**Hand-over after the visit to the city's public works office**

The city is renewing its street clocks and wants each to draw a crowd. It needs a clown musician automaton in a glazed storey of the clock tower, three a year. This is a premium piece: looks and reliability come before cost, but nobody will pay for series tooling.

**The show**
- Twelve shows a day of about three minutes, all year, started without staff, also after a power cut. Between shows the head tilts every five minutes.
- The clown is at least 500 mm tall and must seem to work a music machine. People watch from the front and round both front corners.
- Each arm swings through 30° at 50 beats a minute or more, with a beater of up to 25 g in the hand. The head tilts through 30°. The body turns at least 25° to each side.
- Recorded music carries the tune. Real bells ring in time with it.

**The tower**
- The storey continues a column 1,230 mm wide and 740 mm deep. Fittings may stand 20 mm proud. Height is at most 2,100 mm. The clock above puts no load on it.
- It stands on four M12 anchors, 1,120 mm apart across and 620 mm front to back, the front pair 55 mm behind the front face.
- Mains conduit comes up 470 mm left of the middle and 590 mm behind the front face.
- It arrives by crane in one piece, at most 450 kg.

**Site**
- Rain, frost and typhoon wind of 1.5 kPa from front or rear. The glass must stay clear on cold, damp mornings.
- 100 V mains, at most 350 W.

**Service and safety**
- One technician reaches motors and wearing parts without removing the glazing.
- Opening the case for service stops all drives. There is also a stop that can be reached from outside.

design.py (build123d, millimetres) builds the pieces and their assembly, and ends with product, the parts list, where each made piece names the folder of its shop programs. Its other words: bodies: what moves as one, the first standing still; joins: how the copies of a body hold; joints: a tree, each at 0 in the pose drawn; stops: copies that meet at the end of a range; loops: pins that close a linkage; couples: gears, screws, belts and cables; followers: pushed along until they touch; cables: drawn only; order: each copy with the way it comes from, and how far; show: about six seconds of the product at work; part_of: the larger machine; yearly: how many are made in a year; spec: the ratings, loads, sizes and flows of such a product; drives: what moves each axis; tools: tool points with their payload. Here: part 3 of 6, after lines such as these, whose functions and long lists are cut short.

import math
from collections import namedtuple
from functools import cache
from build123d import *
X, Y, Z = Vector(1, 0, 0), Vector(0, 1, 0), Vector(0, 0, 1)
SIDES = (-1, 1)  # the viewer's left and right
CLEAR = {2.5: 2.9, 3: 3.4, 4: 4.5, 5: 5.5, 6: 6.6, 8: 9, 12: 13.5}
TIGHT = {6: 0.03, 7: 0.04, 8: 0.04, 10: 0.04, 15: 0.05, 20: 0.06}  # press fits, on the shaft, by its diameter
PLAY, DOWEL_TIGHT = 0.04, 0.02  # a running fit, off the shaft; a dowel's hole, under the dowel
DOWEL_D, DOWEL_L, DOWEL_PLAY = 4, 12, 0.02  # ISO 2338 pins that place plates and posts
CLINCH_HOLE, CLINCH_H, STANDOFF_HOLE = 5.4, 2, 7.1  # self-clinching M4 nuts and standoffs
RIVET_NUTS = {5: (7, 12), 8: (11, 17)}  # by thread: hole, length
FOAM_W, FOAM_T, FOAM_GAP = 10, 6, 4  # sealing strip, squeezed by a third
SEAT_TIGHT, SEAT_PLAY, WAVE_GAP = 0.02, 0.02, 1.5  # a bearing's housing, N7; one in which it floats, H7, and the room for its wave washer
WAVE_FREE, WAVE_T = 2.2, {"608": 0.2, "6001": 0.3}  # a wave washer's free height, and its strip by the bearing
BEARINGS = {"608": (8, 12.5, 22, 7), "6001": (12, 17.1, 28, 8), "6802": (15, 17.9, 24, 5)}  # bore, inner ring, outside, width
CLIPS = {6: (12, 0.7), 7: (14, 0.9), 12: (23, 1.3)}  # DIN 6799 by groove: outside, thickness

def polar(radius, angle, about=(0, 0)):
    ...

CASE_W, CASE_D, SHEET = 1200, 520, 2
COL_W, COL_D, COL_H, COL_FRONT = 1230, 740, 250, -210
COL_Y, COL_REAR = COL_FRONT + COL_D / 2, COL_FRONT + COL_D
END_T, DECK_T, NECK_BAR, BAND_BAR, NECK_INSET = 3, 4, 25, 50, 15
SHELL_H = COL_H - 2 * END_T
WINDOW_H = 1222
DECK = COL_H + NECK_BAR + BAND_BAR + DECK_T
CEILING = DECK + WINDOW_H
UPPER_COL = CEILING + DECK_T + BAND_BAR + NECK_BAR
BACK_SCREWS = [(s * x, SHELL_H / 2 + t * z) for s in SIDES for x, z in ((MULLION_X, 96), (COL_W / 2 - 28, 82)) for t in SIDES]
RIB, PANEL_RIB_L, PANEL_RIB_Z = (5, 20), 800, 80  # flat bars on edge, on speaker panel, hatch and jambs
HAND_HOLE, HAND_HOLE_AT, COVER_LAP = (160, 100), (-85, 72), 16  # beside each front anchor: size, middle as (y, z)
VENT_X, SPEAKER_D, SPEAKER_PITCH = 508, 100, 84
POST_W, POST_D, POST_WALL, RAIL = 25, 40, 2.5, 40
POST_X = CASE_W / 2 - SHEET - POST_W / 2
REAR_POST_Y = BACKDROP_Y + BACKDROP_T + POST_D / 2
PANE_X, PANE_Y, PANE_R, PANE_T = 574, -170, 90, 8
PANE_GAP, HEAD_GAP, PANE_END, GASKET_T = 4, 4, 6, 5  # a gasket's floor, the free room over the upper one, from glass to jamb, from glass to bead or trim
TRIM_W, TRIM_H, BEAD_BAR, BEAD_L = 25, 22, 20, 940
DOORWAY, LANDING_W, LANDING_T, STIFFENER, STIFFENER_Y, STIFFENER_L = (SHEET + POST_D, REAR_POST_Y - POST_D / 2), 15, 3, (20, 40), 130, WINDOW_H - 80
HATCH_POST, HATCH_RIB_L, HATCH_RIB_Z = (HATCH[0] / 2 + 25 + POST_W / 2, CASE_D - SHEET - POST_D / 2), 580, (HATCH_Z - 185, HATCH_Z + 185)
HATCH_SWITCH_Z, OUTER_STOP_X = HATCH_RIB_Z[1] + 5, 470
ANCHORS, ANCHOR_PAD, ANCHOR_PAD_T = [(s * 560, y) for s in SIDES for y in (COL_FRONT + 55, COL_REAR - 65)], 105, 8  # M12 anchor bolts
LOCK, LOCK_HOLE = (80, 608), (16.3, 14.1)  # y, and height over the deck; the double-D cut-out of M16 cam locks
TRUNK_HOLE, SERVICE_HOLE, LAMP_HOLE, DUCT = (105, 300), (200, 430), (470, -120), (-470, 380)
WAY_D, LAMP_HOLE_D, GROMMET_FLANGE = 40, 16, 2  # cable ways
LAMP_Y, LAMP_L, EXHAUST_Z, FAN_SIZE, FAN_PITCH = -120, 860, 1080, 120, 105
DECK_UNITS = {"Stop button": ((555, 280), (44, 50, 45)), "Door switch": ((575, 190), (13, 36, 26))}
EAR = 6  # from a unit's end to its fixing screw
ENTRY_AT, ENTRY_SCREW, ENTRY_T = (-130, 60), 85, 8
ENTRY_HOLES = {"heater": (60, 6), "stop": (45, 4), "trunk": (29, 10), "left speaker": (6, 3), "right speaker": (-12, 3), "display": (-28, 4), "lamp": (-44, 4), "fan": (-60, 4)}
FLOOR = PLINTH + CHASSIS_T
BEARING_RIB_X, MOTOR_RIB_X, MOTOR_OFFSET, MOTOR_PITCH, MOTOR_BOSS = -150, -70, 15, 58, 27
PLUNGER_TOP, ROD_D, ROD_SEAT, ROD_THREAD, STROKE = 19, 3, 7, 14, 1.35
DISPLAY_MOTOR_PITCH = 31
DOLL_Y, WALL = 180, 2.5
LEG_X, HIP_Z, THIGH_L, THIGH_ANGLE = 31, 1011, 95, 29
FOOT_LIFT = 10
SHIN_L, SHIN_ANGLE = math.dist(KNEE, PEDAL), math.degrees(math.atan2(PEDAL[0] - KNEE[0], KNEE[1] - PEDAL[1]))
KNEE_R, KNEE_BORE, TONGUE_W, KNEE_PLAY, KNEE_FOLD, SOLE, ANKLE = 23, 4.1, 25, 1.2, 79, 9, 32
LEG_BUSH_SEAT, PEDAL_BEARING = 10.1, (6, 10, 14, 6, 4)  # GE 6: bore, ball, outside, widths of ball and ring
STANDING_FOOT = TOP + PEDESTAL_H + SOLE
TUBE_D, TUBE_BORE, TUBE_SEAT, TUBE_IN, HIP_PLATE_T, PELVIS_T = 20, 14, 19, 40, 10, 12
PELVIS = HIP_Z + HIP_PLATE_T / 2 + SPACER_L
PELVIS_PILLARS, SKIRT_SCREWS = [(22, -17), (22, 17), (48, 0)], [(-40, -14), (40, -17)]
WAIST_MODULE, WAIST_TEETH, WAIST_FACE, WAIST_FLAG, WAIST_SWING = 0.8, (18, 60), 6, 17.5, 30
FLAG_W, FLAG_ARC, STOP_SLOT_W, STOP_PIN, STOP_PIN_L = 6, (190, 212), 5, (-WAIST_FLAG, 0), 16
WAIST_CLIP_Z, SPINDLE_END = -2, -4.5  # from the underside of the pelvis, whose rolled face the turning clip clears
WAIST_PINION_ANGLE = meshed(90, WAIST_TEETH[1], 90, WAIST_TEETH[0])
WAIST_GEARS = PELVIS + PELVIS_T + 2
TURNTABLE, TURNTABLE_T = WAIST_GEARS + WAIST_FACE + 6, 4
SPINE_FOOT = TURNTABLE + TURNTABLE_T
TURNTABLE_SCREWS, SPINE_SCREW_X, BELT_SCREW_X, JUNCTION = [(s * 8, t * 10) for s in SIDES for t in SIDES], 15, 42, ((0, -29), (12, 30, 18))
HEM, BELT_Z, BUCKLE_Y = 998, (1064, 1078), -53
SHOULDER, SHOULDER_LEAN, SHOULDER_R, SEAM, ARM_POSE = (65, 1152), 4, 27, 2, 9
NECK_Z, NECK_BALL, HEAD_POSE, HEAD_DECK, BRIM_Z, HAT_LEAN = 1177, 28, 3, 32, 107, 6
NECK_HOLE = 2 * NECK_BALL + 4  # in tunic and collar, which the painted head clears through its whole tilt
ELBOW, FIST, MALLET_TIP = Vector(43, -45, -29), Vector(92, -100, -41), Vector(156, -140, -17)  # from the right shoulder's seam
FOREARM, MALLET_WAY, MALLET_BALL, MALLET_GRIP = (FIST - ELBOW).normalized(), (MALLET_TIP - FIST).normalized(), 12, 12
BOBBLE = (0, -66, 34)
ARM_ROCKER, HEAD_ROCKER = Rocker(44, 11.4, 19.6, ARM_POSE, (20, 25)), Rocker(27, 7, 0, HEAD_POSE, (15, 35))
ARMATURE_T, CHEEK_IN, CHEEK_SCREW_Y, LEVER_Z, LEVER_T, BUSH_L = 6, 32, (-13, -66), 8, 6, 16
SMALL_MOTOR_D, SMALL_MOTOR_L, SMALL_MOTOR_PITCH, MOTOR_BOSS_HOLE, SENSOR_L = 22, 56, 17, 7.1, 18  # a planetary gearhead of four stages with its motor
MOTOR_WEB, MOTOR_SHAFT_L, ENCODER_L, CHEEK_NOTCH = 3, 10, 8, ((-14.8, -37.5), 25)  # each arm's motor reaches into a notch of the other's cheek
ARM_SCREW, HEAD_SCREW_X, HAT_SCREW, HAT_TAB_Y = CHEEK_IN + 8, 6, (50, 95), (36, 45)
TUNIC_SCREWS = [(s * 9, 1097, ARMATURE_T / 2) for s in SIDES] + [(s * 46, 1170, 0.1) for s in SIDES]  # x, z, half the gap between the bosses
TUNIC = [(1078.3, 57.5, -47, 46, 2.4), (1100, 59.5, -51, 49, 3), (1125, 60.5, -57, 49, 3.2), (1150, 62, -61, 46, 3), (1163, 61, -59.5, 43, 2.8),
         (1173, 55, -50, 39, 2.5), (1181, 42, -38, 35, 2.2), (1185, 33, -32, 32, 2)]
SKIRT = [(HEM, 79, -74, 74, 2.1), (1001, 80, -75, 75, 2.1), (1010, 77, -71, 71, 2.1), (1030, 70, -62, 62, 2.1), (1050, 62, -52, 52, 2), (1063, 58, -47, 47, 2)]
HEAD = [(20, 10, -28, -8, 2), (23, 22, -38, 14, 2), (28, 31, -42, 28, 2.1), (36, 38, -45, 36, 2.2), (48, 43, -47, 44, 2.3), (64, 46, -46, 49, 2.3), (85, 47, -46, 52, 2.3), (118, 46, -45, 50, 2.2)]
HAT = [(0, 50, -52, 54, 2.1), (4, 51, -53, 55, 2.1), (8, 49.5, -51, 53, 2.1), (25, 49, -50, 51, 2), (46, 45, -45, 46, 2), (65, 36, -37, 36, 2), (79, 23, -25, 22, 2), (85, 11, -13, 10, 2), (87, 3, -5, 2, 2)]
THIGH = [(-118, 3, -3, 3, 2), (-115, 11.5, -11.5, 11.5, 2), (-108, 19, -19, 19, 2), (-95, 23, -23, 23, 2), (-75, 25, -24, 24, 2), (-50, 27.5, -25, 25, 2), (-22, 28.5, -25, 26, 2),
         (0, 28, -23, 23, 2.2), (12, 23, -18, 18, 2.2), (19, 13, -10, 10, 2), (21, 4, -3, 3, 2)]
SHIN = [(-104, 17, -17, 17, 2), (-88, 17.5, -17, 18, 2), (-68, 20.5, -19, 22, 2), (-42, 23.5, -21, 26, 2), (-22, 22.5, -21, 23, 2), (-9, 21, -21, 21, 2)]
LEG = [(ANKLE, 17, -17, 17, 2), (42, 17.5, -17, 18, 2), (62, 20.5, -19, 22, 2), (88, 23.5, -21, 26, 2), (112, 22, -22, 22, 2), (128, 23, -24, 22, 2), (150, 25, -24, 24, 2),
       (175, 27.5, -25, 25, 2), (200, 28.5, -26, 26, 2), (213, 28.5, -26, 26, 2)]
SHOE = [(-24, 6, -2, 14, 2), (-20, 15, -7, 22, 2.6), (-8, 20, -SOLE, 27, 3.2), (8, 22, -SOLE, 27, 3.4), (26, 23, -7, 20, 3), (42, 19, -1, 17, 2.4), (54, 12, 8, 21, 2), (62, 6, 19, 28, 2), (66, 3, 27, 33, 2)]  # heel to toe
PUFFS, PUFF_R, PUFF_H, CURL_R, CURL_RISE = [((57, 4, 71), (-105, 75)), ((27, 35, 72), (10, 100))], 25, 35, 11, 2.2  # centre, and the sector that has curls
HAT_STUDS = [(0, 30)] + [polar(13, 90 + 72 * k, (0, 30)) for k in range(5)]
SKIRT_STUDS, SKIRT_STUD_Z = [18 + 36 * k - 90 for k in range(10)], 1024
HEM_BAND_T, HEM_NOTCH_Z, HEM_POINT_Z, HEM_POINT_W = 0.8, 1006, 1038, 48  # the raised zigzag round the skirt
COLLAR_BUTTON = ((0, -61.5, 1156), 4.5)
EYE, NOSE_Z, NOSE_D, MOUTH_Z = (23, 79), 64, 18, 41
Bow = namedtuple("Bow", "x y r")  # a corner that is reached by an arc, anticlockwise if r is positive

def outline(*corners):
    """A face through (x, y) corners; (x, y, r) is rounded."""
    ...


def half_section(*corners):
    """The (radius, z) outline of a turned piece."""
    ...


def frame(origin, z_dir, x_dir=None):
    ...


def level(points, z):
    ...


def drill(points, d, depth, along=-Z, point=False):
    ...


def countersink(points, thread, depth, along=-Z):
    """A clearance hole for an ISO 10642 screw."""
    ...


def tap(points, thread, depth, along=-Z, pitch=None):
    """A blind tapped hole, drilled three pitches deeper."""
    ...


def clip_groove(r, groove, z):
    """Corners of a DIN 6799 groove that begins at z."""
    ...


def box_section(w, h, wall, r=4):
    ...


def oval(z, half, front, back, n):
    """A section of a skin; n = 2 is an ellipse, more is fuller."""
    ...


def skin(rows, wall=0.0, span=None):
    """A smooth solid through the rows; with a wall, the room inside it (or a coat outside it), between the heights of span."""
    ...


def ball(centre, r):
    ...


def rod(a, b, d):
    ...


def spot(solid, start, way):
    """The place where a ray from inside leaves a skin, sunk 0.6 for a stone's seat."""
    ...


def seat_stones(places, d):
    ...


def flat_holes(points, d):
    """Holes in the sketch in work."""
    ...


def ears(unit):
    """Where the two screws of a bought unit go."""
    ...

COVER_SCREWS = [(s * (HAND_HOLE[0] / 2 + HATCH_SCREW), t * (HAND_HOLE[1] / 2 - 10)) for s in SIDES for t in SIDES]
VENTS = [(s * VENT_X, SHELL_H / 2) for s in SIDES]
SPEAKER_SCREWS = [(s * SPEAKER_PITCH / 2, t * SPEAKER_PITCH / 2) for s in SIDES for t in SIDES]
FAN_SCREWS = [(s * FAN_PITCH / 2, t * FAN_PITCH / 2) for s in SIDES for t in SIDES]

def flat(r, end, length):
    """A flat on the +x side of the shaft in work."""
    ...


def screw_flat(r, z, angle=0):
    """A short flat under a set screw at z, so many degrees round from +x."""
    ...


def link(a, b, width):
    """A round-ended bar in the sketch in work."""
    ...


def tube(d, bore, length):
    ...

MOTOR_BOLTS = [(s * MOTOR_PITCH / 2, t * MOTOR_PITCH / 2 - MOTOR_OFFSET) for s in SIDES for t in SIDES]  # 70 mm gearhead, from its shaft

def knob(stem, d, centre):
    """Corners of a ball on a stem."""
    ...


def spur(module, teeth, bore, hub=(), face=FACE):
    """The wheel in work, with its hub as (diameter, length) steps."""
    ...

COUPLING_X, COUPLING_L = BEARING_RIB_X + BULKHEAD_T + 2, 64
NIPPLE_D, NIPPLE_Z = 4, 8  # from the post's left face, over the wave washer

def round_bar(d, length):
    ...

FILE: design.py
def make_waist_spindle():
    """From the underside of the pelvis; hollow, for the harness."""
    seat, gear, top = 10 + TIGHT[20] / 2, WAIST_GEARS - PELVIS, TURNTABLE - PELVIS
    with BuildPart() as spindle:
        revolve(half_section((4.5, SPINDLE_END), (7, SPINDLE_END), (7.5, SPINDLE_END + 0.5), *clip_groove(7.5, 12, WAIST_CLIP_Z - 0.1), (7.5, PELVIS_T), (8.9, PELVIS_T), (8.9, gear), (seat, gear),
                             (seat, gear + WAIST_FACE), (17.5, gear + WAIST_FACE), (17.5, top), (4.5, top)), Axis.Z)
        drill(level(TURNTABLE_SCREWS, top), 3, top - gear - WAIST_FACE)
    return spindle.part


STOP_ARC = WAIST_SWING - math.degrees((STOP_SLOT_W - DOWEL_D) / 2 / WAIST_FLAG)
WAIST_SLOTS = ((FLAG_W, FLAG_ARC), (STOP_SLOT_W, (90 - STOP_ARC, 90 + STOP_ARC)))


def make_waist_gear():
    """The sensor sees steel on one side of the middle and a slot on the other; the ends of the second slot meet the stop pin."""
    with BuildPart() as gear:
        spur(WAIST_MODULE, WAIST_TEETH[1], 20, face=WAIST_FACE)
        with BuildSketch():
            for width, (start, end) in WAIST_SLOTS:
                SlotArc(Edge.make_circle(WAIST_FLAG, start_angle=start, end_angle=end), width)
        extrude(amount=WAIST_FACE, mode=Mode.SUBTRACT)
    return gear.part


def make_waist_pinion():
    """It swings 100 degrees each way, so its set screw lies between teeth that never mesh."""
    out = Vector(*polar(1, 90 - WAIST_PINION_ANGLE))
    with BuildPart() as gear:
        spur(WAIST_MODULE, WAIST_TEETH[0], 4, face=WAIST_FACE)
        drill([out * 8 + Z * WAIST_FACE / 2], 3, 8, -out)
    return gear.part


LINER_D = 12
JUNCTION_SCREWS = [(s * (JUNCTION[1][1] / 2 + EAR), JUNCTION[0][1]) for s in SIDES]


def make_turntable():
    with BuildPart() as table:
        with BuildSketch():
            SlotOverall(100, 76)
            flat_holes([(0, 0)], LINER_D)
            flat_holes(TURNTABLE_SCREWS, CLEAR[3])
            flat_holes([(s * BELT_SCREW_X, 0) for s in SIDES] + JUNCTION_SCREWS, 3)
        extrude(amount=TURNTABLE_T)
        countersink([(s * SPINE_SCREW_X, 0, 0) for s in SIDES], 3, TURNTABLE_T, Z)
    return table.part


def motor_seat(rocker):
    return Rot(0, 0, rocker.stagger) * Pos(0, -rocker.centres, 0)


def sensor_seat(rocker):
    return polar(rocker.sensor[0], 270 + rocker.stagger + rocker.sensor[1])


def motor_screws(rocker):
    return [(motor_seat(rocker) * Pos(s * SMALL_MOTOR_PITCH / 2, 0)).position for s in SIDES]


def rocker_holes(rocker):
    drill([(0, 0, 0)], 10, ARMATURE_T)
    drill([motor_seat(rocker).position], MOTOR_BOSS_HOLE, ARMATURE_T)
    drill([motor_seat(rocker).position - Z * ARMATURE_T], SMALL_MOTOR_D + 1, ARMATURE_T - MOTOR_WEB, Z)
    countersink(motor_screws(rocker), 2.5, MOTOR_WEB)
    drill(level([sensor_seat(rocker)], 0), 5, ARMATURE_T)


def make_spine():
    """About the neck pivot; its edges lean with the shoulders."""
    up, out = Vector(*polar(1, 90 - SHOULDER_LEAN)), Vector(*polar(1, -SHOULDER_LEAN))
    edge = lambda y: Vector(SHOULDER[0], SHOULDER[1] - NECK_Z) - out * (CHEEK_IN + ARMATURE_T) + up * y
    foot, top = SPINE_FOOT - NECK_Z, edge(-8)
    half = [(6, foot + 16, 6), (6, foot), (edge((foot - edge(0).Y) / up.Y).X, foot), (top.X, top.Y), (15, top.Y, 2), (15, -5, 8), (8, 10, 6)]
    with BuildPart() as spine:
        extrude(outline(*half, *[(-p[0], *p[1:]) for p in half[::-1]]), ARMATURE_T, dir=-Z)
        rocker_holes(HEAD_ROCKER)
        tap([(s * SPINE_SCREW_X, foot, -ARMATURE_T / 2) for s in SIDES], 3, 7, Y)
        for s in SIDES:
            tap([(s * edge(y).X, edge(y).Y, -ARMATURE_T / 2) for y in CHEEK_SCREW_Y], 3, 7, Vector(-s * out.X, -out.Y))
        drill([(x, z - NECK_Z, 0) for x, z, _ in TUNIC_SCREWS[:2]], CLEAR[3], ARMATURE_T)
    return spine.part


def make_cheek():
    with BuildPart() as cheek:
        extrude(outline((-8, 9, 7), (-8, -72, 5), (8, -72, 6), (28, -56, 8), (28, -28, 8), (12, 9, 7)), ARMATURE_T, dir=-Z)
        drill(level(CHEEK_NOTCH[:1], 0), CHEEK_NOTCH[1], ARMATURE_T)
        rocker_holes(ARM_ROCKER)
        countersink([(0, y, 0) for y in CHEEK_SCREW_Y], 3, ARMATURE_T)
    return cheek.part


def lever_slot(rocker):
    return [(0, -rocker.centres + s * (rocker.throw + 0.6)) for s in SIDES]


LEVER_BOSS, LEVER_SLOT_W = 8, 4.1


def lever(rocker, post=False):
    with BuildPart() as piece:
        with BuildSketch():
            Circle(LEVER_BOSS)
            link((0, 0), lever_slot(rocker)[0], 11)
            if post:
                add(outline((-5, 5), (5, 5), (11, 16, 3), (11, HEAD_DECK, 1), (-11, HEAD_DECK, 1), (-11, 16, 3)))
            flat_holes([(0, 0)], 6)
            SlotCenterPoint((0, -rocker.centres), lever_slot(rocker)[0], LEVER_SLOT_W, mode=Mode.SUBTRACT)
        extrude(amount=LEVER_T)
        drill([(LEVER_BOSS, 0, LEVER_T / 2)], 3, LEVER_BOSS, -X)
        if post:
            tap([(s * HEAD_SCREW_X, HEAD_DECK, LEVER_T / 2) for s in SIDES], 3, 7, -Y)
    return piece.part


def make_arm_lever():
    return lever(ARM_ROCKER)


def make_neck_lever():
    return lever(HEAD_ROCKER, post=True)


def rocker_crank(rocker):
    r = math.ceil(rocker.throw + 4)
    with BuildPart() as crank:
        with BuildSketch():
            Circle(r)
            flat_holes([(0, 0)], 4)
            flat_holes([(rocker.throw, 0)], 4 - DOWEL_TIGHT)
        extrude(amount=LEVER_T)
        drill([(-r, 0, LEVER_T / 2)], 3, r, X)
    return crank.part


def make_arm_crank():
    return rocker_crank(ARM_ROCKER)


def make_neck_crank():
    return rocker_crank(HEAD_ROCKER)


BUSH_Z = LEVER_Z - 0.1 - BUSH_L


def rocker_shaft(end, arm=False):
    r, head = 3 - PLAY / 2, BUSH_Z - 0.1
    with BuildPart() as shaft:
        revolve(half_section((0, head - 2), (4, head - 2), (4, head), (r, head), (r, end - 0.4), (r - 0.4, end), (0, end)), Axis.Z)
        if arm:
            across_arm = Vector(*polar(1, -ARM_ROCKER.stagger))
            screw_flat(3, LEVER_Z + LEVER_T / 2)
            drill([across_arm * 3 + Z * ARM_SCREW], 2.5, 6, -across_arm)
    return shaft.part


def make_shoulder_shaft():
    return rocker_shaft(CHEEK_IN + 15, arm=True)


def make_neck_shaft():
    return rocker_shaft(LEVER_Z + LEVER_T)


MALLET_L = round((MALLET_TIP - FIST).length) + MALLET_GRIP


def make_mallet_stick():
    return round_bar(ROD_D, MALLET_L)


def make_mallet_head():
    """About the ball's centre."""
    with BuildPart() as head:
        revolve(half_section((0, -11), (2.5, -11), *knob(5, MALLET_BALL, 0)), Axis.Z)
        drill([(0, 0, -11)], 3.1, 11, Z, point=True)
    return head.part


@cache
def head_skin():
    return skin(HEAD)


@cache
def hat_skin():
    return skin(HAT)


@cache
def hem_skin():
    return skin(SKIRT, -HEM_BAND_T)


HAT_SEAT = Pos(0, 0, BRIM_Z) * Rot(-HAT_LEAN, 0, 0)
RIGHT_SHOULDER = Pos(SHOULDER[0], 0, SHOULDER[1]) * Rot(0, SHOULDER_LEAN, 0)
LEFT_SHOULDER = Pos(-SHOULDER[0], 0, SHOULDER[1]) * Rot(0, -SHOULDER_LEAN, 0)


def eye_places():
    return [spot(head_skin(), (s * EYE[0], 0, EYE[1]), -Y) * Pos(0, 0, -0.6) for s in SIDES]


def nose_place():
    return frame(spot(head_skin(), (0, 0, NOSE_Z), -Y).position, -Y)


def hat_stud_places():
    return [spot(hat_skin(), (x, 0, z), -Y) for x, z in HAT_STUDS]


def skirt_stud_places():
    return [spot(hem_skin(), (0, 0, SKIRT_STUD_Z), (*polar(1, a), 0)) for a in SKIRT_STUDS]


def shoulder_barrels(r, end):
    return [at * rod((-s * 36, 0, 0), (s * end, 0, 0), 2 * r) for s, at in zip(SIDES, (LEFT_SHOULDER, RIGHT_SHOULDER))]


@cache
def make_head():
    """About the neck pivot; open at the top, under the hat."""
    neck, inside = 24.5, NECK_BALL - WALL
    on_ball = lambda radius, r: (r, math.sqrt(radius**2 - r * r))
    with BuildPart() as head:
        add(head_skin())
        revolve(half_section((0, 3), (on_ball(NECK_BALL, 3)[1], 3), Bow(*on_ball(NECK_BALL, neck), NECK_BALL), (neck, 34), (0, 34)), Axis.Z)
        add([ball((s * 19, -25, 55), 20.5) for s in SIDES] + [ball((0, -29, 35), 16.5)])  # cheeks and chin
        for lift, thick in ((2.2, 2.4), (-2.6, 2.8)):  # lips
            line = Edge.make_three_point_arc((-16, -39, MOUTH_Z + 2), (0, -45.6, MOUTH_Z + lift), (16, -39, MOUTH_Z + 2))
            add(Pos(0, 0, lift / 4) * Solid.sweep(Face(Wire.make_circle(thick, Plane(line @ 0, z_dir=line % 0))), Wire([line])))
        add(skin(HEAD, 3.5, (34, 200)), mode=Mode.SUBTRACT)
        revolve(half_section((0, 2), (on_ball(inside, 2)[1], 2), Bow(*on_ball(inside, neck - WALL), inside), (neck - WALL, 46), (0, 46)), Axis.Z, mode=Mode.SUBTRACT)
        deck_y = ARMATURE_T / 2 + LEVER_Z + LEVER_T / 2
        with Locations((0, deck_y - 1, HEAD_DECK)):  # the bar that is screwed on the neck lever
            Box(44, 12, 4, align=(Align.CENTER, Align.CENTER, Align.MIN))
        drill([(s * HEAD_SCREW_X, deck_y, HEAD_DECK + 4) for s in SIDES], CLEAR[3], 4)
        with Locations((0, HAT_TAB_Y[1], HAT_SCREW[1])):  # a pad for the hat's tab
            Box(14, 4, 16, align=(Align.CENTER, Align.MIN, Align.CENTER))
        drill([(0, *HAT_SCREW)], 6.4, 5, Y)
        drill([(0, *HAT_SCREW)], 3.2, 8, -Y)
        split(bisect_by=Plane(HAT_SEAT), keep=Keep.BOTTOM)
        seat_stones(eye_places(), 11)
        add(nose_place() * Solid.revolve(half_section((0, 0), (6.3, 0), (NOSE_D / 2 + 0.5, 3.5), (NOSE_D / 2 + 0.5, 15), (0, 15)), 360, Axis.Z), mode=Mode.SUBTRACT)
    return head.part


@cache
def make_hat():
    with BuildPart() as hat:
        add(hat_skin())
        add(skin(HAT, WALL, (10, 80)), mode=Mode.SUBTRACT)
        with BuildSketch():
            with Locations((0, 2)):
                Ellipse(41, 43)
        extrude(amount=24, mode=Mode.SUBTRACT)
        (front, back), low = HAT_TAB_Y, HAT_SCREW[1] - 5
        tab = Plane.YZ * outline((front, low, 2), (back, low), (back, BRIM_Z - 3.5), (back + 3, BRIM_Z - 3.5), (back + 3, BRIM_Z + 2), (front, BRIM_Z + 2, 2))
        extrude(HAT_SEAT.inverse() * tab, 6, both=True)  # one screw at the back of the head holds it
        add(HAT_SEAT.inverse() * rod((0, front - 1, HAT_SCREW[1]), (0, back + 1, HAT_SCREW[1]), 2.3), mode=Mode.SUBTRACT)
        seat_stones(hat_stud_places(), 4.5)
    return hat.part


@cache
def make_right_hair():
    with BuildPart() as hair:
        for centre, (start, end) in PUFFS:
            puff = Edge.make_ellipse(PUFF_R, PUFF_H, Plane.XZ, start_angle=-90, end_angle=90)
            add(Pos(centre) * Rot(0, 0, 200) * Solid.revolve(Face(Wire([puff, Edge.make_line(puff @ 1, puff @ 0)])), 360, Axis.Z))
            for row, tilt in enumerate((-48, -16, 16, 48)):
                out, up = polar(1, tilt)
                for turn in range(start + 22 * (row % 2), end + 1, 45 if abs(tilt) < 30 else 60):
                    add(ball(Vector(centre) + Vector(*polar(out * (PUFF_R + CURL_RISE - CURL_R), turn), up * (PUFF_H + CURL_RISE - CURL_R)), CURL_R))
        add(skin(HEAD, -0.15), mode=Mode.SUBTRACT)
        split(bisect_by=Plane(HAT_SEAT * Pos(0, 0, -0.5)), keep=Keep.BOTTOM)
    return hair.part


@cache
def make_left_hair():
    with BuildPart() as hair:
        add(mirror(make_right_hair(), Plane.YZ, mode=Mode.PRIVATE))
    return hair.part


def bead(d, flat):
    """A ball on a flat of that diameter."""
    with BuildPart() as piece:
        revolve(half_section((0, 0), (flat / 2, 0), Bow(d / 2, rise := math.sqrt(d * d - flat * flat) / 2, d / 2), Bow(0, rise + d / 2, d / 2)), Axis.Z)
    return piece.part


def make_nose():
    return bead(NOSE_D, 12)

@cache
def tunic():
    with BuildPart() as shell:
        add(skin(TUNIC))
        add(shoulder_barrels(SHOULDER_R, -SEAM / 2))
        add(skin(TUNIC, WALL), mode=Mode.SUBTRACT)
        add(shoulder_barrels(SHOULDER_R - 3, -SEAM / 2 - 4), mode=Mode.SUBTRACT)
        add(shoulder_barrels(4.5, 2), mode=Mode.SUBTRACT)
        drill([(0, 0, NECK_Z + 20)], NECK_HOLE, 28)
    return shell.part


def tunic_half(side):
    """side -1 is the front. Bosses clamp the spine and meet over the shoulders"""
    with BuildPart() as half:
        add(tunic())
        split(bisect_by=Plane((0, side * 0.1, 0), z_dir=side * Y))
        for x, z, gap in TUNIC_SCREWS:
            add(rod((x, side * gap, z), (x, side * 60, z), 9).intersect(skin(TUNIC, WALL / 2)).solids())
            if side < 0:
                drill([(x, -gap, z)], 2.3, 13, -Y)
            else:
                drill([(x, gap, z)], 3.2, 60, Y)
                drill([(x, 6, z)], 6.4, 60, Y)
        if side < 0:  # a lug behind the buckle, which comes off with this half
            low, hem = BELT_Z[0] + 1, TUNIC[0][0]
            extrude(Plane.YZ * outline((BUCKLE_Y, low), (BUCKLE_Y + 3.5, low), (BUCKLE_Y + 3.5, hem + 0.2), (-46, hem + 0.2), (-46, hem + 3), (BUCKLE_Y, hem + 3)), 5, both=True)
    return half.part


@cache
def make_tunic_front():
    return tunic_half(-1)


@cache
def make_tunic_back():
    return tunic_half(1)


@cache
def make_collar():
    points = [(42, 1195), (42, 1172), (47, 1151, 1.5), (23, 1161, 2)]
    top = TUNIC[-1][0]
    with BuildPart() as collar:
        add(skin(TUNIC, -WALL, (1120, 1200)))
        extrude(Plane.XZ * outline(*points, (0, 1144, 1.5), *[(-p[0], *p[1:]) for p in points[::-1]]), 70, both=True, mode=Mode.INTERSECT)
        revolve(half_section((0, top - 2), (34.5, top - 2), (33.5, top + 5, 2), (0, top + 5)), Axis.Z)
        add(ball(*COLLAR_BUTTON))
        add(skin(TUNIC, -0.1), mode=Mode.SUBTRACT)
        add(shoulder_barrels(SHOULDER_R + 0.1, 0), mode=Mode.SUBTRACT)
        drill([(0, 0, top + 6)], NECK_HOLE, 20)
    return collar.part


@cache
def make_belt():
    low, high = BELT_Z
    with BuildPart() as belt:
        extrude(Face(oval(low, 59, -48.5, 47.5, 2.3)), high - low, dir=Z)
        with BuildSketch(Plane.XY.offset(low)):
            SlotOverall(100.6, 76.6)
        extrude(amount=SPINE_FOOT - low, mode=Mode.SUBTRACT)
        with BuildSketch(Plane.XY.offset(SPINE_FOOT)):
            RectangleRounded(68, 73, 16)
        extrude(amount=3, mode=Mode.SUBTRACT)
        extrude(Face(oval(SPINE_FOOT + 3, 54, -43.5, 42.5, 2.4)), high - SPINE_FOOT, dir=Z, mode=Mode.SUBTRACT)
        drill([(s * BELT_SCREW_X, 0, SPINE_FOOT + 3) for s in SIDES], CLEAR[3], 3)
    return belt.part


def make_buckle():
    with BuildPart() as buckle:
        with BuildSketch():
            Ellipse(14.5, 11.5)
        extrude(amount=3)
        fillet(buckle.edges().sort_by(Axis.Z)[-1], 1.5)
        drill([(0, 0, 3)], 17.3, 1)
    return buckle.part


@cache
def make_skirt():
    top, half = SKIRT[-1][0], HEM_POINT_W / 2
    with BuildPart() as points:
        for angle in SKIRT_STUDS:
            point = Plane.YZ.offset(40) * outline((-half, HEM - 1), (half, HEM - 1), (half, HEM_NOTCH_Z), (0, HEM_POINT_Z), (-half, HEM_NOTCH_Z))
            extrude(Rot(0, 0, angle) * point, 50, dir=(*polar(1, angle), 0))
        add(rod((0, 0, HEM - 2), (0, 0, HEM_NOTCH_Z + 1), 190))
    with BuildPart() as skirt:
        add(hem_skin().intersect(points.part).solids())
        add(skin(SKIRT))
        add(skin(SKIRT, WALL).split(Plane.XY.offset(top - 2), Keep.BOTTOM), mode=Mode.SUBTRACT)
        add([rod((x, y, PELVIS + PELVIS_T), (x, y, top - 1), 11) for x, y in SKIRT_SCREWS])
        drill(level(SKIRT_SCREWS, top), CLEAR[3], 12)
        drill(level(SKIRT_SCREWS, top), 6.5, top - PELVIS - PELVIS_T - 4)
        drill([(0, 0, top)], 38, 3)
        seat_stones(skirt_stud_places(), 8)
    return skirt.part


@cache
def make_right_arm():
    """From the shoulder's seam, x along its axis, to the cuff at the elbow."""
    rings = [(Vector(SEAM / 2, 0, 0), X, SHOULDER_R - 0.5), (Vector(14, -9, -8), (X * 2 + FOREARM).normalized(), 25), (Vector(29, -27, -20), (X * 0.4 + FOREARM).normalized(), 22), (ELBOW, FOREARM, 20)]
    circle = lambda centre, way, r: Wire.make_circle(r, Plane(centre, x_dir=Z.cross(way), z_dir=way))
    with BuildPart() as arm:
        add(Solid.make_loft([circle(*ring) for ring in rings]))
        drill([ELBOW], 30.2, 9, -FOREARM)
        add(Solid.make_loft([circle(ELBOW - FOREARM * 8, FOREARM, 14), circle(rings[2][0], rings[2][1], 17), circle(Vector(24, -20, -16), rings[2][1], 15)]), mode=Mode.SUBTRACT)
        drill([(SEAM / 2, 0, 0)], 6, 15, X, point=True)
        drill([(ARM_SCREW - CHEEK_IN, 30, 0)], 5, 20, -Y)
        drill([(ARM_SCREW - CHEEK_IN, 10, 0)], 2.6, 21, -Y, point=True)
    return arm.part


@cache
def make_left_arm():
    with BuildPart() as arm:
        add(mirror(make_right_arm(), Plane.YZ, mode=Mode.PRIVATE))
    return arm.part


@cache
def make_right_glove():
    cuff, grip = frame(ELBOW, FOREARM), frame(FIST, MALLET_WAY, Z.cross(MALLET_WAY))
    fingers = [Bow(r, -17 + 8.6 * k, 5.2) for k, r in ((1, 17), (2, 18), (3, 16.5), (4, 11))]
    with BuildPart() as glove:
        add(cuff * Solid.revolve(half_section((0, -7), (14.5, -7), (15, -6.5), (15, 0), (21, 0), (21, 3), Bow(15.5, 52, -260), (13, 70, 4), (0, 70)), 360, Axis.Z))
        add(grip * Solid.revolve(half_section((0, -17), (12, -17), *fingers, (0, 17.4)), 360, Axis.Z))  # four curled fingers
        add(grip * ball((4, 3, -9), 19.5))  # the back of the hand
        add(grip * frame((-1, 15, -6), (-0.15, -0.28, 1)) * Solid.revolve(half_section((0, -6), Bow(6.5, 0.5, 6.5), (5.5, 24), Bow(0, 29.5, 5.5)), 360, Axis.Z))  # thumb
        drill([ELBOW - FOREARM * 7], 24, 48, FOREARM, point=True)
        drill([FIST - MALLET_WAY * MALLET_GRIP], 3.2, 45, MALLET_WAY)
    return glove.part


@cache
def make_left_glove():
    with BuildPart() as glove:
        add(mirror(make_right_glove(), Plane.YZ, mode=Mode.PRIVATE))
    return glove.part


def arch(half, top, foot):
    """The knee's tongue seen from the front."""
    return outline((-half, foot), (half, foot), (half, top, half - 2), (-half, top, half - 2))


@cache
def make_thigh():
    """About the hip, with the knee below it."""
    with BuildPart() as thigh:
        add(skin(THIGH))
        add(skin(THIGH, WALL, (-66, -10)), mode=Mode.SUBTRACT)
        extrude(Plane.XZ * arch(TONGUE_W / 2 + KNEE_PLAY, KNEE_R + KNEE_PLAY - THIGH_L, -130), 40, both=True, mode=Mode.SUBTRACT)
        drill([(0, 0, -THIGH_L)], 8, 45, Z)  # lets the powder out
        drill([(-30, 0, 0)], LEG_BUSH_SEAT, 60, X)
        drill([(-30, 0, 0)], 12, 11, X)
        drill([(-30, 0, -THIGH_L)], 4, 60, X)
    return thigh.part


@cache
def make_shin():
    """About the knee, with the pedal below it."""
    ankle, clear = ANKLE - SHIN_L, KNEE_R + KNEE_PLAY
    folded_thigh = Rot(-KNEE_FOLD, 0, 0) * Solid.revolve(half_section((0, -clear), Bow(clear, 0, clear), (clear + 4, 50), (0, 50)), 360, Axis.Z)
    with BuildPart() as shin:
        add(skin(SHIN))
        split(bisect_by=Plane.XY.offset(ankle))
        add(folded_thigh.cut(Solid.make_box(TONGUE_W, 200, 200, Plane((-TONGUE_W / 2, -100, -100)))).solids(), mode=Mode.SUBTRACT)
        revolve(arch(TONGUE_W / 2 - 0.1, KNEE_R, 0), Axis.X)
        add(rod((0, 0, ankle - 10), (0, 0, ankle + 1), 24))
        add(skin(SHIN, WALL, (ankle + 6, -30)), mode=Mode.SUBTRACT)
        drill([(0, 0, ankle - 10)], 18, 30, Z)
        drill([(-15, 0, 0)], KNEE_BORE, 30, X)
    return shin.part


@cache
def make_standing_leg():
    """Rigid on the support tube; its knee seam is only sculpted."""
    knee = HIP_Z - THIGH_L - STANDING_FOOT
    with BuildPart() as seam:
        extrude(Plane.XZ * arch(TONGUE_W / 2 - 1, knee + 20, knee - 12), 40, dir=-Y)
        extrude(Plane.XZ * arch(TONGUE_W / 2 - 2.5, knee + 18.5, knee - 13), 40, dir=-Y, mode=Mode.SUBTRACT)
        add(skin(LEG, 1), mode=Mode.SUBTRACT)
    with BuildPart() as leg:
        add(skin(LEG))
        add(seam.part, mode=Mode.SUBTRACT)
        add(rod((0, 0, ANKLE - 10), (0, 0, ANKLE + 1), 24))
        add(skin(LEG, WALL, (55, 300)), mode=Mode.SUBTRACT)
        drill([(0, 0, ANKLE - 10)], TUBE_D + 0.3, 60, Z)
    return leg.part


def shoe(lift):
    with BuildPart() as piece:
        add(Rot(90 - lift, 0, 0) * skin(SHOE))
        revolve(half_section((0, 8), (19, 8), (18, ANKLE), (0, ANKLE)), Axis.Z)
        drill([(0, 0, ANKLE)], 24.2, 10.5)
        add(Rot(-lift, 0, 0) * ball(BOBBLE, 8.6), mode=Mode.SUBTRACT)
    return piece.part


@cache
def make_pedal_shoe():
    """Its spherical bearing goes in through the sole, and takes up what hip, knee and crank are out of line."""
    bore, sphere, outside, ball_w, ring_w = PEDAL_BEARING
    with BuildPart() as piece:
        add(shoe(FOOT_LIFT))
        for d, width in ((outside + 0.2, ring_w + 0.2), (sphere + 0.6, ball_w + 1)):
            with BuildSketch(Plane.YZ):
                link((0, 0), (0, -20), d)
            extrude(amount=width / 2, both=True, mode=Mode.SUBTRACT)
        drill([(-30, 0, 0)], bore + 2.5, 43, X)
    return piece.part


@cache
def make_standing_shoe():
    with BuildPart() as piece:
        add(shoe(0))
        drill([(0, 0, ANKLE)], TUBE_D + 0.3, 50)
    return piece.part


def make_bobble():
    with BuildPart() as piece:
        Sphere(8.5)
    return piece.part


# ---- Standard parts, to their sizes
HEADS = {"ISO4762": {2.5: (4.5, 2.5, 2), 3: (5.5, 3, 2.5), 4: (7, 4, 3), 5: (8.5, 5, 4), 6: (10, 6, 5)},  # across, high, key
         "ISO7380": {3: (5.7, 1.65, 2), 4: (7.6, 2.2, 2.5), 5: (9.5, 2.75, 3), 8: (14, 4.4, 5)},
         "ISO10642": {2.5: (5.6, 0, 1.5), 3: (6.72, 0, 2), 4: (8.96, 0, 2.5), 5: (11.2, 0, 3)},
         "ISO4026": {3: (3, 0, 1.5), 4: (4, 0, 2), 5: (5, 0, 2.5), 6: (6, 0, 3)}}


def hexagon(across, z, height, mode=Mode.ADD):
    extrude(Pos(0, 0, z) * outline(*[polar(across / math.sqrt(3), 60 * k) for k in range(6)]), height, mode=mode)


@cache
def make_screw(name):
    standard, size = name.split(" M")
    d, length = map(float, size.split("x"))
    across, high, key = HEADS[standard][d]
    r, rim, tip = d / 2, across / 2, 0.12 * d
    head = {"ISO4762": [(r, 0), (rim, 0), (rim, 0.9 * high), (rim - 0.1 * high, high)], "ISO7380": [(r, 0), (rim, 0), (rim, 0.15 * high), Bow(0.62 * key, high, 0.6 * across)],
            "ISO10642": [(r, r - rim), (rim, 0)], "ISO4026": [(r, 0)]}[standard]
    with BuildPart() as screw:
        revolve(half_section((0, -length), (r - tip, -length), (r, tip - length), *head, (0, high)), Axis.Z)
        hexagon(key, high - 0.6 * key, key, Mode.SUBTRACT)
    return screw.part


def revolved(*corners):
    with BuildPart() as piece:
        revolve(half_section(*corners), Axis.Z)
    return piece.part


def make_roof_screw():
    with BuildPart() as screw:  # ISO 4017 M12 x 20
        revolve(half_section((0, -20), (5.4, -20), (6, -19.4), (6, 0), (0, 0)), Axis.Z)
        hexagon(18, 0, 7.5)
    return screw.part


def make_tapping_screw(length):
    return revolved((0, -length), (0.3, -length), (1.45, 2.3 - length), (1.45, 0), (2.75, 0), (2.75, 1.2), (1.8, 2.4), (0, 2.4))


def make_hip_screw():
    with BuildPart() as screw:  # ISO 7379: shoulder 6 x 50, thread M5
        revolve(half_section((0, -59.5), (2, -59.5), (2.5, -59), (2.5, -50), (2.98, -50), (2.98, 0), (5, 0), (5, 4.5), (0, 4.5)), Axis.Z)
        hexagon(3, 2, 3, Mode.SUBTRACT)
    return screw.part


def make_dowel(d, length):
    r, c = d / 2, d / 10
    return revolved((0, 0), (r - c, 0), (r, c), (r, length - c), (r - c, length), (0, length))


def make_knee_pin():
    """Grooved over its first 7 mm, which bite into the thigh."""
    return revolved((0, 0), (1.7, 0), (2.04, 0.4), (2.04, 7), (2, 7.5), (2, 39.6), (1.6, 40), (0, 40))


def make_nut(thread, across, high):
    with BuildPart() as nut:
        hexagon(across, 0, high)
        drill([(0, 0, high)], thread, high)
    return nut.part


def make_locking_nut(thread, across, high, total):
    with BuildPart() as nut:
        hexagon(across, 0, high)
        add(rod((0, 0, high), (0, 0, total), 0.9 * across))
        drill([(0, 0, total)], thread, total)
    return nut.part


def make_clinch_nut():
    return revolved((2, -0.9), (CLINCH_HOLE / 2, -0.9), (CLINCH_HOLE / 2, 0), (3.95, 0), (3.95, CLINCH_H), (2, CLINCH_H))


RIVET_NUT_NECK = 5.5  # unthreaded


def make_rivet_nut(thread):
    """Its head is flush at z = 0. It is drawn without the bulge that setting forms"""
    (hole, length), r = RIVET_NUTS[thread], thread / 2
    return revolved((r, -length), (hole / 2, -length), (hole / 2, -0.5), (hole / 2 + 0.5, 0), (r + 0.3, 0), (r + 0.3, -RIVET_NUT_NECK), (r, -RIVET_NUT_NECK))


def make_earth_stud():
    return revolved((0, 0), (2, 0), (2, 11.5), (1.55, 12), (0, 12))


def make_crown_nut():
    with BuildPart() as nut:
        hexagon(8, 0, 4)
        revolve(half_section((0, 4), (3.8, 4), (3.8, 6.2), Bow(0, 10, 3.8)), Axis.Z)
        drill([(0, 0, 0)], 5, 6, Z)
    return nut.part


def make_clip(groove):
    outside, thick = CLIPS[groove]
    with BuildPart() as clip:
        with BuildSketch():
            Circle(outside / 2)
            Circle(groove / 2, mode=Mode.SUBTRACT)
            Rectangle(outside, 0.84 * groove, align=(Align.MIN, Align.CENTER), mode=Mode.SUBTRACT)
        extrude(amount=thick)
    return clip.part


def make_inner_ring(size):
    bore, inner, _, width = BEARINGS[size]
    return tube(inner, bore, width)


def make_outer_ring(size):
    _, inner, outside, width = BEARINGS[size]
    r = outside / 2
    return revolved((inner / 2 + 0.3, 0), (r - 0.3, 0), (r, 0.3), (r, width - 0.3), (r - 0.3, width), (inner / 2 + 0.3, width))


def make_wave_washer(size):
    """Three waves, as fitted; they bear on the outer ring only, and are drawn 0.15 into it."""
    r, t, high = BEARINGS[size][2] / 2 - 0.2, WAVE_T[size], WAVE_GAP + 0.15
    wave = lambda radius: Edge.make_spline([Vector(*polar(radius, a), (high - t) * (1 - math.cos(math.radians(3 * a))) / 2) for a in range(0, 360, 10)], periodic=True)
    with BuildPart() as washer:
        add(Solid.extrude(Face.make_surface_from_curves(wave(r - 2.2), wave(r)), Z * t))
    return washer.part


def make_pedal_ball():
    bore, sphere, _, width, _ = PEDAL_BEARING
    rim = math.sqrt(sphere**2 - width**2) / 2
    return revolved((bore / 2, -width / 2), (rim, -width / 2), Bow(rim, width / 2, sphere / 2), (bore / 2, width / 2))


def make_pedal_ring():
    _, sphere, outside, _, width = PEDAL_BEARING
    r = sphere / 2 + 0.02
    rim = math.sqrt(r * r - width**2 / 4)
    return revolved((rim, -width / 2), (outside / 2, -width / 2), (outside / 2, width / 2), (rim, width / 2), Bow(rim, -width / 2, -r))


def tube_plug(w, h, r):
    """For a box section of that size; its head lies on z = 0."""
    with BuildPart() as plug:
        with BuildSketch():
            RectangleRounded(w, h, r)
        extrude(amount=SHEET)
        extrude(box_section(w - 2 * SHEET, h - 2 * SHEET, 1.5, r - SHEET), 10, dir=-Z)
    return plug.part


def make_bead_plug():
    return tube_plug(BEAD_BAR, BEAD_BAR, 3)


def make_stiffener_plug():
    return tube_plug(*STIFFENER, 4)


def make_oil_nipple():
    return revolved((0, -3), (NIPPLE_D / 2, -3), (NIPPLE_D / 2, 0), (2.75, 0), (2.75, 1.5), (1.5, 4), (0, 4))


def make_bush(bore, outside):
    r = outside / 2
    return revolved((bore / 2, 0), (r - 0.3, 0), (r, 0.3), (r, BUSH_L - 0.3), (r - 0.3, BUSH_L), (bore / 2, BUSH_L))


def make_stone(d, high):
    r = d / 2
    return revolved((0, 0), (r, 0), (r, 0.7), Bow(0, high, (r * r + (high - 0.7) ** 2) / (2 * (high - 0.7))))


# ---- Bought units: their outsides only
def make_mains_inlet():
    with BuildPart() as inlet:
        revolve(half_section((0, -12), (8, -12), (8, 1), (6, 1), (6, 18), (5, 18), (5, 7), (0, 7)), Axis.Z)
        hexagon(19, 0, 5)
    return inlet.part


def make_unit(size, thread=4):
    """A housing on z = 0."""
    with BuildPart() as unit:
        with BuildSketch():
            SlotCenterToCenter(size[1] + 2 * EAR, 10, rotation=90)
            flat_holes(ears(((0, 0), size)), CLEAR[thread])
        extrude(amount=3)
        with BuildSketch():
            RectangleRounded(size[0], size[1], 2)
        extrude(amount=size[2])
    return unit.part


def make_stop_button():
    size = DECK_UNITS["Stop button"][1]
    with BuildPart() as button:
        add(make_unit(size))
        revolve(half_section((0, size[2]), (10, size[2]), (10, size[2] + 12), (20, size[2] + 12), (20, size[2] + 22, 7), (0, size[2] + 22)), Axis.Z)
    return button.part


OUTER_STOP_DEEP = 45


def make_outer_stop():
    """The panel's face is z = 0."""
    with BuildPart() as button:
        revolve(half_section((0, -OUTER_STOP_DEEP), (10, -OUTER_STOP_DEEP), (10, -14), (11, -14), (11, 0), (15, 0), (15, 8), (9, 8), (9, 14), (20, 14), (20, 24, 7), (0, 24)), Axis.Z)
        Box(3, 12.7, 1.8, align=(Align.CENTER, Align.MIN, Align.MAX))
    return button.part


def make_cable_entry():
    with BuildPart() as entry:
        with BuildSketch():
            RectangleRounded(2 * ENTRY_SCREW + 16, 34, 6)
            flat_holes([(s * ENTRY_SCREW, 0) for s in SIDES], 4)
            for x, d in ENTRY_HOLES.values():
                flat_holes([(x, 0)], d + 0.4)
        extrude(amount=ENTRY_T)
    return entry.part


def make_fan(depth=25):
    with BuildPart() as fan:
        with BuildSketch():
            RectangleRounded(FAN_SIZE, FAN_SIZE, 4)
            flat_holes(FAN_SCREWS, 4)
            with PolarLocations(38, 6):
                Circle(17, mode=Mode.SUBTRACT)
        extrude(amount=depth)
    return fan.part


SPEAKER_DEEP = 45


def make_speaker():
    r = SPEAKER_D / 2
    with BuildPart() as speaker:
        with BuildSketch():
            RectangleRounded(SPEAKER_D + 2, SPEAKER_D + 2, 9)
            flat_holes(SPEAKER_SCREWS, CLEAR[4])
        extrude(amount=3)
        revolve(half_section((0, 3), (r - 2, 3), (26, 26), (32, 26), (32, SPEAKER_DEEP), (0, SPEAKER_DEEP)), Axis.Z)
        revolve(half_section((0, 0), (r - 5, 0), (13, 20), Bow(0, 15, -20)), Axis.Z, mode=Mode.SUBTRACT)
    return speaker.part


def hinge_leaf(moving):
    """About the pin; the leaves lie on x = -4."""
    way, reach = -1 if moving else 1, 21
    with BuildPart() as leaf:
        add(Solid.make_box(2.5, reach - 4.5, 60, Plane((-4, -reach if moving else 4.5, -30))))
        for low, high in [(-10, 10)] if moving else [(-30, -10.1), (10.1, 30)]:
            add([rod((0, 0, low), (0, 0, high), 7), Solid.make_box(2.5, 5, high - low, Plane((-4, min(0, 5 * way), low)))])
        add(rod((0, 0, -11), (0, 0, 11), 3.06 if moving else 3), mode=Mode.SUBTRACT if moving else Mode.ADD)
    return leaf.part


def make_frame_leaf():
    return hinge_leaf(False)


def make_door_leaf():
    return hinge_leaf(True)


LOCK_GRIP = SHEET + POST_W + 0.1


def make_lock_body():
    with BuildPart() as body:
        revolve(half_section((5, -20), (8, -20), (8, 0), (14, 0), (14, 3, 1.5), (5, 3)), Axis.Z)
        with Locations(*[(s * (LOCK_HOLE[1] / 2 + 0.9), 0, -10) for s in SIDES]):  # two flats, 13.9 across
            Box(2, 16, 20, mode=Mode.SUBTRACT)
    return body.part


def make_lock_handle():
    with BuildPart() as handle:
        with BuildSketch(Plane.XY.offset(3.1)):
            link((0, 4), (0, -56), 22)
        extrude(amount=8)
        fillet(handle.edges().group_by(Axis.Z)[-1], 5)
        revolve(half_section((0, -LOCK_GRIP), (6.5, -LOCK_GRIP), (6.5, -20.1), (4.97, -20.1), (4.97, 4), (0, 4)), Axis.Z)
        with Locations((0, 0, -LOCK_GRIP)):
            Box(6, 6, 3.8, align=(Align.CENTER, Align.CENTER, Align.MAX))
        drill([(0, 0, -LOCK_GRIP - 3.8)], 4, 10, Z)
    return handle.part


MAIN_MOTOR_L, DISPLAY_MOTOR_L, SOLENOID_L = 117, 56, 42


def make_main_motor():
    """Its face on z = 0, the shaft toward +z."""
    with BuildPart() as motor:
        with BuildSketch():
            with Locations((0, -MOTOR_OFFSET)):
                RectangleRounded(70, 70, 5)
        extrude(amount=-42)
        add([rod((0, -MOTOR_OFFSET, -42), (0, -MOTOR_OFFSET, -MAIN_MOTOR_L), 68), rod((0, 0, 0), (0, 0, 3), MOTOR_BOSS)])
        drill([(0, 0, 3)], 10.06, 20)
        drill(level(MOTOR_BOLTS, 0), 5, 12)
    return motor.part


def make_main_motor_shaft():
    with BuildPart() as shaft:
        revolve(half_section((0, -16.9), (5, -16.9), (5, 31.5), (4.5, 32), (0, 32)), Axis.Z)
        flat(5, 32, 25)
    return shaft.part


SLIP_SCREWS, DISPLAY_SCREWS, SPIDER = (6, COUPLING_L - 10), (6, 16), (36, 44)  # along the couplings


def jaws(angles, start, end, mode=Mode.ADD):
    for angle in angles:
        revolve(Rot(0, 0, angle - 20) * half_section((8, start), (15, start), (15, end), (8, end)), Axis.Z, 40, mode=mode)


def make_slip_coupling():
    """A friction limiter and one half of a jaw coupling, whose spider takes up 0.2 of offset and 1 degree."""
    with BuildPart() as coupling:
        revolve(half_section((5.01, 0), (14, 0), (14, 12), (20, 12), (20, 28), (15, 28), (15, SPIDER[0]), (5.01, SPIDER[0])), Axis.Z)
        jaws((0, 180), SPIDER[0], SPIDER[1] - 1)
        drill([(14, 0, SLIP_SCREWS[0])], 6, 14, -X)
    return coupling.part


def make_coupling_spider():
    with BuildPart() as spider:
        revolve(half_section((5.2, SPIDER[0]), (14.5, SPIDER[0]), (14.5, SPIDER[1]), (5.2, SPIDER[1])), Axis.Z)
        jaws(range(0, 360, 90), *SPIDER, Mode.SUBTRACT)
    return spider.part


def make_coupling_hub():
    with BuildPart() as hub:
        revolve(half_section((5.01, SPIDER[1]), (15, SPIDER[1]), (15, COUPLING_L), (5.01, COUPLING_L)), Axis.Z)
        jaws((90, 270), SPIDER[0] + 1, SPIDER[1])
        drill([(15, 0, SLIP_SCREWS[1])], 6, 15, -X)
    return hub.part


def gearmotor(d, length, boss, shaft, pitch, thread):
    with BuildPart() as motor:
        revolve(half_section((0, -length), (d / 2 - 1.5, -length), (d / 2 - 0.5, 1 - length), (d / 2 - 0.5, -0.45 * length), (d / 2, -0.45 * length), (d / 2, 0), (boss / 2, 0), (boss / 2, 2), (0, 2)), Axis.Z)
        drill([(0, 0, 2)], shaft + 0.06, 10)
        drill([(s * pitch / 2, 0, 0) for s in SIDES], thread, 6)
    return motor.part


def make_small_motor():
    return gearmotor(SMALL_MOTOR_D, SMALL_MOTOR_L, 7, 4, SMALL_MOTOR_PITCH, 2.5)


def make_waist_motor():
    with BuildPart() as motor:
        add(make_small_motor())
        add(rod((0, 0, -SMALL_MOTOR_L), (0, 0, -SMALL_MOTOR_L - ENCODER_L), SMALL_MOTOR_D - 3))
    return motor.part


def make_small_motor_shaft():
    with BuildPart() as shaft:
        add(rod((0, 0, -7.9), (0, 0, MOTOR_SHAFT_L), 4))
        add(Solid.make_box(1, 4, 8, Plane((-2.5, -2, MOTOR_WEB))), mode=Mode.SUBTRACT)
    return shaft.part


def make_display_motor():
    return gearmotor(37, DISPLAY_MOTOR_L, 12, 6, DISPLAY_MOTOR_PITCH, 3)


def make_display_motor_shaft():
    with BuildPart() as shaft:
        add(rod((0, 0, -7.9), (0, 0, 12), 6))
        flat(3, 12, 9)
    return shaft.part


def make_display_coupling():
    with BuildPart() as coupling:
        revolve(half_section((4.01, 0), (9, 0), (9, 20), (3.01, 20), (3.01, 11.5), (4.01, 11.5)), Axis.Z)
        drill([(9, 0, z) for z in DISPLAY_SCREWS], 4, 9, -X)
    return coupling.part


def make_grommet(d, grip, bore, ways=((0, 0),), lip=1):
    """Its flange stands on z = 0, and its lip catches behind the plate; the leads pierce its membrane."""
    r = d / 2
    with BuildPart() as grommet:
        revolve(half_section((r - 1.5, -grip - 2), (r - 0.5, -grip - 2), (r + lip, -grip), (r, -grip), (r, 0), (r + 2.5, 0), (r + 2.5, GROMMET_FLANGE, 1), (0, GROMMET_FLANGE), (0, 0), (r - 1.5, 0)), Axis.Z)
        drill(level(ways, GROMMET_FLANGE), bore, GROMMET_FLANGE)
    return grommet.part


def make_solenoid():
    """Its shoulder on z = 0."""
    return revolved((0, -SOLENOID_L), (10, -SOLENOID_L), (10, 0), (5, 0), (5, 14), (3.03, 14), (3.03, STROKE - 22), (7.1, STROKE - 22), (7.1, -36), (0, -36))


def make_plunger():
    top = PLUNGER_TOP
    with BuildPart() as plunger:
        revolve(half_section((0, -36), (7, -36), (7, -22), (3, -22), (3, top), (ROD_D / 2, top), (ROD_D / 2, top - 10), (0, top - 10)), Axis.Z)
        with Locations(*[(s * 3.5, 0, top - 2) for s in SIDES]):  # flats for a 5 mm spanner
            Box(2, 6, 4, mode=Mode.SUBTRACT)
    return plunger.part


# ---- Where each copy stands
def upward(points, z):
    return [Pos(p[0], p[1], z) for p in points]


def downward(points, z):
    return [frame((p[0], p[1], z), -Z, X) for p in points]


def facing(x, y, z):
    """A piece whose z points at the viewer."""
    return frame((x, y, z), -Y, X)


def across(x, centre=(0, 0), angle=0):
    """A piece whose z points to the right, and whose x and y are the product's y and z."""
    return frame((x, *centre), X, Y) * Rot(0, 0, angle)


def on(place, *steps):
    return [place * step for step in steps]


FLIP = Rot(180, 0, 0)
AT = {}

# Tower
NECK_Z_AT, BAND_Z_AT = (COL_H + NECK_BAR / 2, UPPER_COL - NECK_BAR / 2), (DECK - DECK_T - BAND_BAR / 2, CEILING + DECK_T + BAND_BAR / 2)
for _name, _inset, _heights in (("neck", NECK_INSET + NECK_BAR / 2, NECK_Z_AT), ("band", BAND_BAR / 2, BAND_Z_AT)):
    AT[f"Long {_name} bar"] = [frame((0, COL_Y + s * (COL_D / 2 - _inset), z), -t * s * X, s * Y) for t, z in zip(SIDES, _heights) for s in SIDES]
    AT[f"Short {_name} bar"] = [frame((s * (COL_W / 2 - _inset), COL_Y, z), t * s * Y, s * X) for t, z in zip(SIDES, _heights) for s in SIDES]
SHELL_Z = (END_T, UPPER_COL + END_T)
SPEAKERS = [facing(x, COL_REAR - SHEET, SHELL_Z[0] + z) for x, z in VENTS]
LOCK_AT = across(CASE_W / 2, (LOCK[0], DECK + LOCK[1]))
DOORWAY_AT = across(CASE_W / 2 - SHEET, (sum(DOORWAY) / 2, DECK + WINDOW_H / 2))
HATCH_AT = facing(0, CASE_D + FOAM_GAP + SHEET, DECK)
BACK_AT = facing(0, COL_REAR, SHELL_Z[0])
BREATHERS = [BACK_AT * Pos(0, SHELL_H / 2, SHEET), HATCH_AT * Pos(0, EXHAUST_Z, SHEET)]
COVERS = [frame((s * (COL_W / 2 + FOAM_GAP), HAND_HOLE_AT[0], END_T + HAND_HOLE_AT[1]), s * X, s * Y) for s in SIDES]
HEATER_AT = frame((0, COL_FRONT + BAND_BAR, BAND_Z_AT[0]), Y, Z)
HATCH_SWITCH = frame((HATCH_POST[0] - POST_W / 2, HATCH_POST[1], DECK + HATCH_SWITCH_Z), -X, -Y)
OUTER_STOP = frame((OUTER_STOP_X, CASE_D, DECK + HATCH_SWITCH_Z), Y, -X)
STIFFENER_AT = Pos(CASE_W / 2 - SHEET - STIFFENER[0] / 2, STIFFENER_Y, DECK + WINDOW_H / 2)
BEADS = [across(0, (PANE_Y + PANE_T + GASKET_T + BEAD_BAR / 2, z)) for z in (DECK + BEAD_BAR / 2, CEILING - BEAD_BAR / 2)]
AT |= {
    "Base plate": [Pos()],
    "Anchor pad": upward(ANCHORS, END_T),
    "Column shell": [Pos(0, 0, SHELL_Z[0])],
    "Upper shell": [Pos(0, 0, SHELL_Z[1])],
    "Anchor cover": COVERS,
    "Cover seal": [at * Pos(0, 0, -FOAM_T) for at in COVERS],
    "Cover standoff": [at * Pos(x, y, -FOAM_GAP - SHEET) for at in COVERS for x, y in COVER_SCREWS],
    "Cover screw": [at * Pos(x, y, SHEET) for at in COVERS for x, y in COVER_SCREWS],
    "Column back": [Pos(0, 0, SHELL_Z[1])],
    "Back landing": [BACK_AT * Pos(0, 0, SHEET + FOAM_GAP)],
    "Back seal": [BACK_AT * Pos(0, SHELL_H / 2, SHEET)],
    "Panel rib": [across(0, (COL_REAR - SHEET - RIB[1] / 2, SHELL_Z[0] + SHELL_H / 2 + s * PANEL_RIB_Z), 90) for s in SIDES],
    "Speaker panel": [BACK_AT],
    "Speaker": SPEAKERS,
    "Speaker screw": [at * Pos(x, y, -SHEET) * FLIP for at in SPEAKERS for x, y in SPEAKER_SCREWS],
    "Speaker nut": [at * Pos(x, y, 3) for at in SPEAKERS for x, y in SPEAKER_SCREWS],
    "Trunk grommet": upward([TRUNK_HOLE], DECK),
    "Service grommet": upward([SERVICE_HOLE], DECK),
    "Chassis grommet": upward([TRUNK_HOLE], FLOOR),
    "Lamp grommet": upward([LAMP_HOLE], CEILING + DECK_T),
    "Back standoff": on(BACK_AT, *downward(BACK_SCREWS, 2 * SHEET + FOAM_GAP)),
    "Back screw": on(BACK_AT, *downward(BACK_SCREWS, 0)),
    "Cap plate": [Pos(0, 0, COL_H - END_T), Pos(0, 0, UPPER_COL)],
    "Deck": [Pos(0, 0, DECK - DECK_T)],
    "Ceiling": [Pos(0, 0, CEILING)],
    "Front post": [Pos(s * POST_X, SHEET + POST_D / 2, DECK) for s in SIDES],
    "Rear post": [frame((s * POST_X, REAR_POST_Y, DECK), Z, s * X) for s in SIDES],
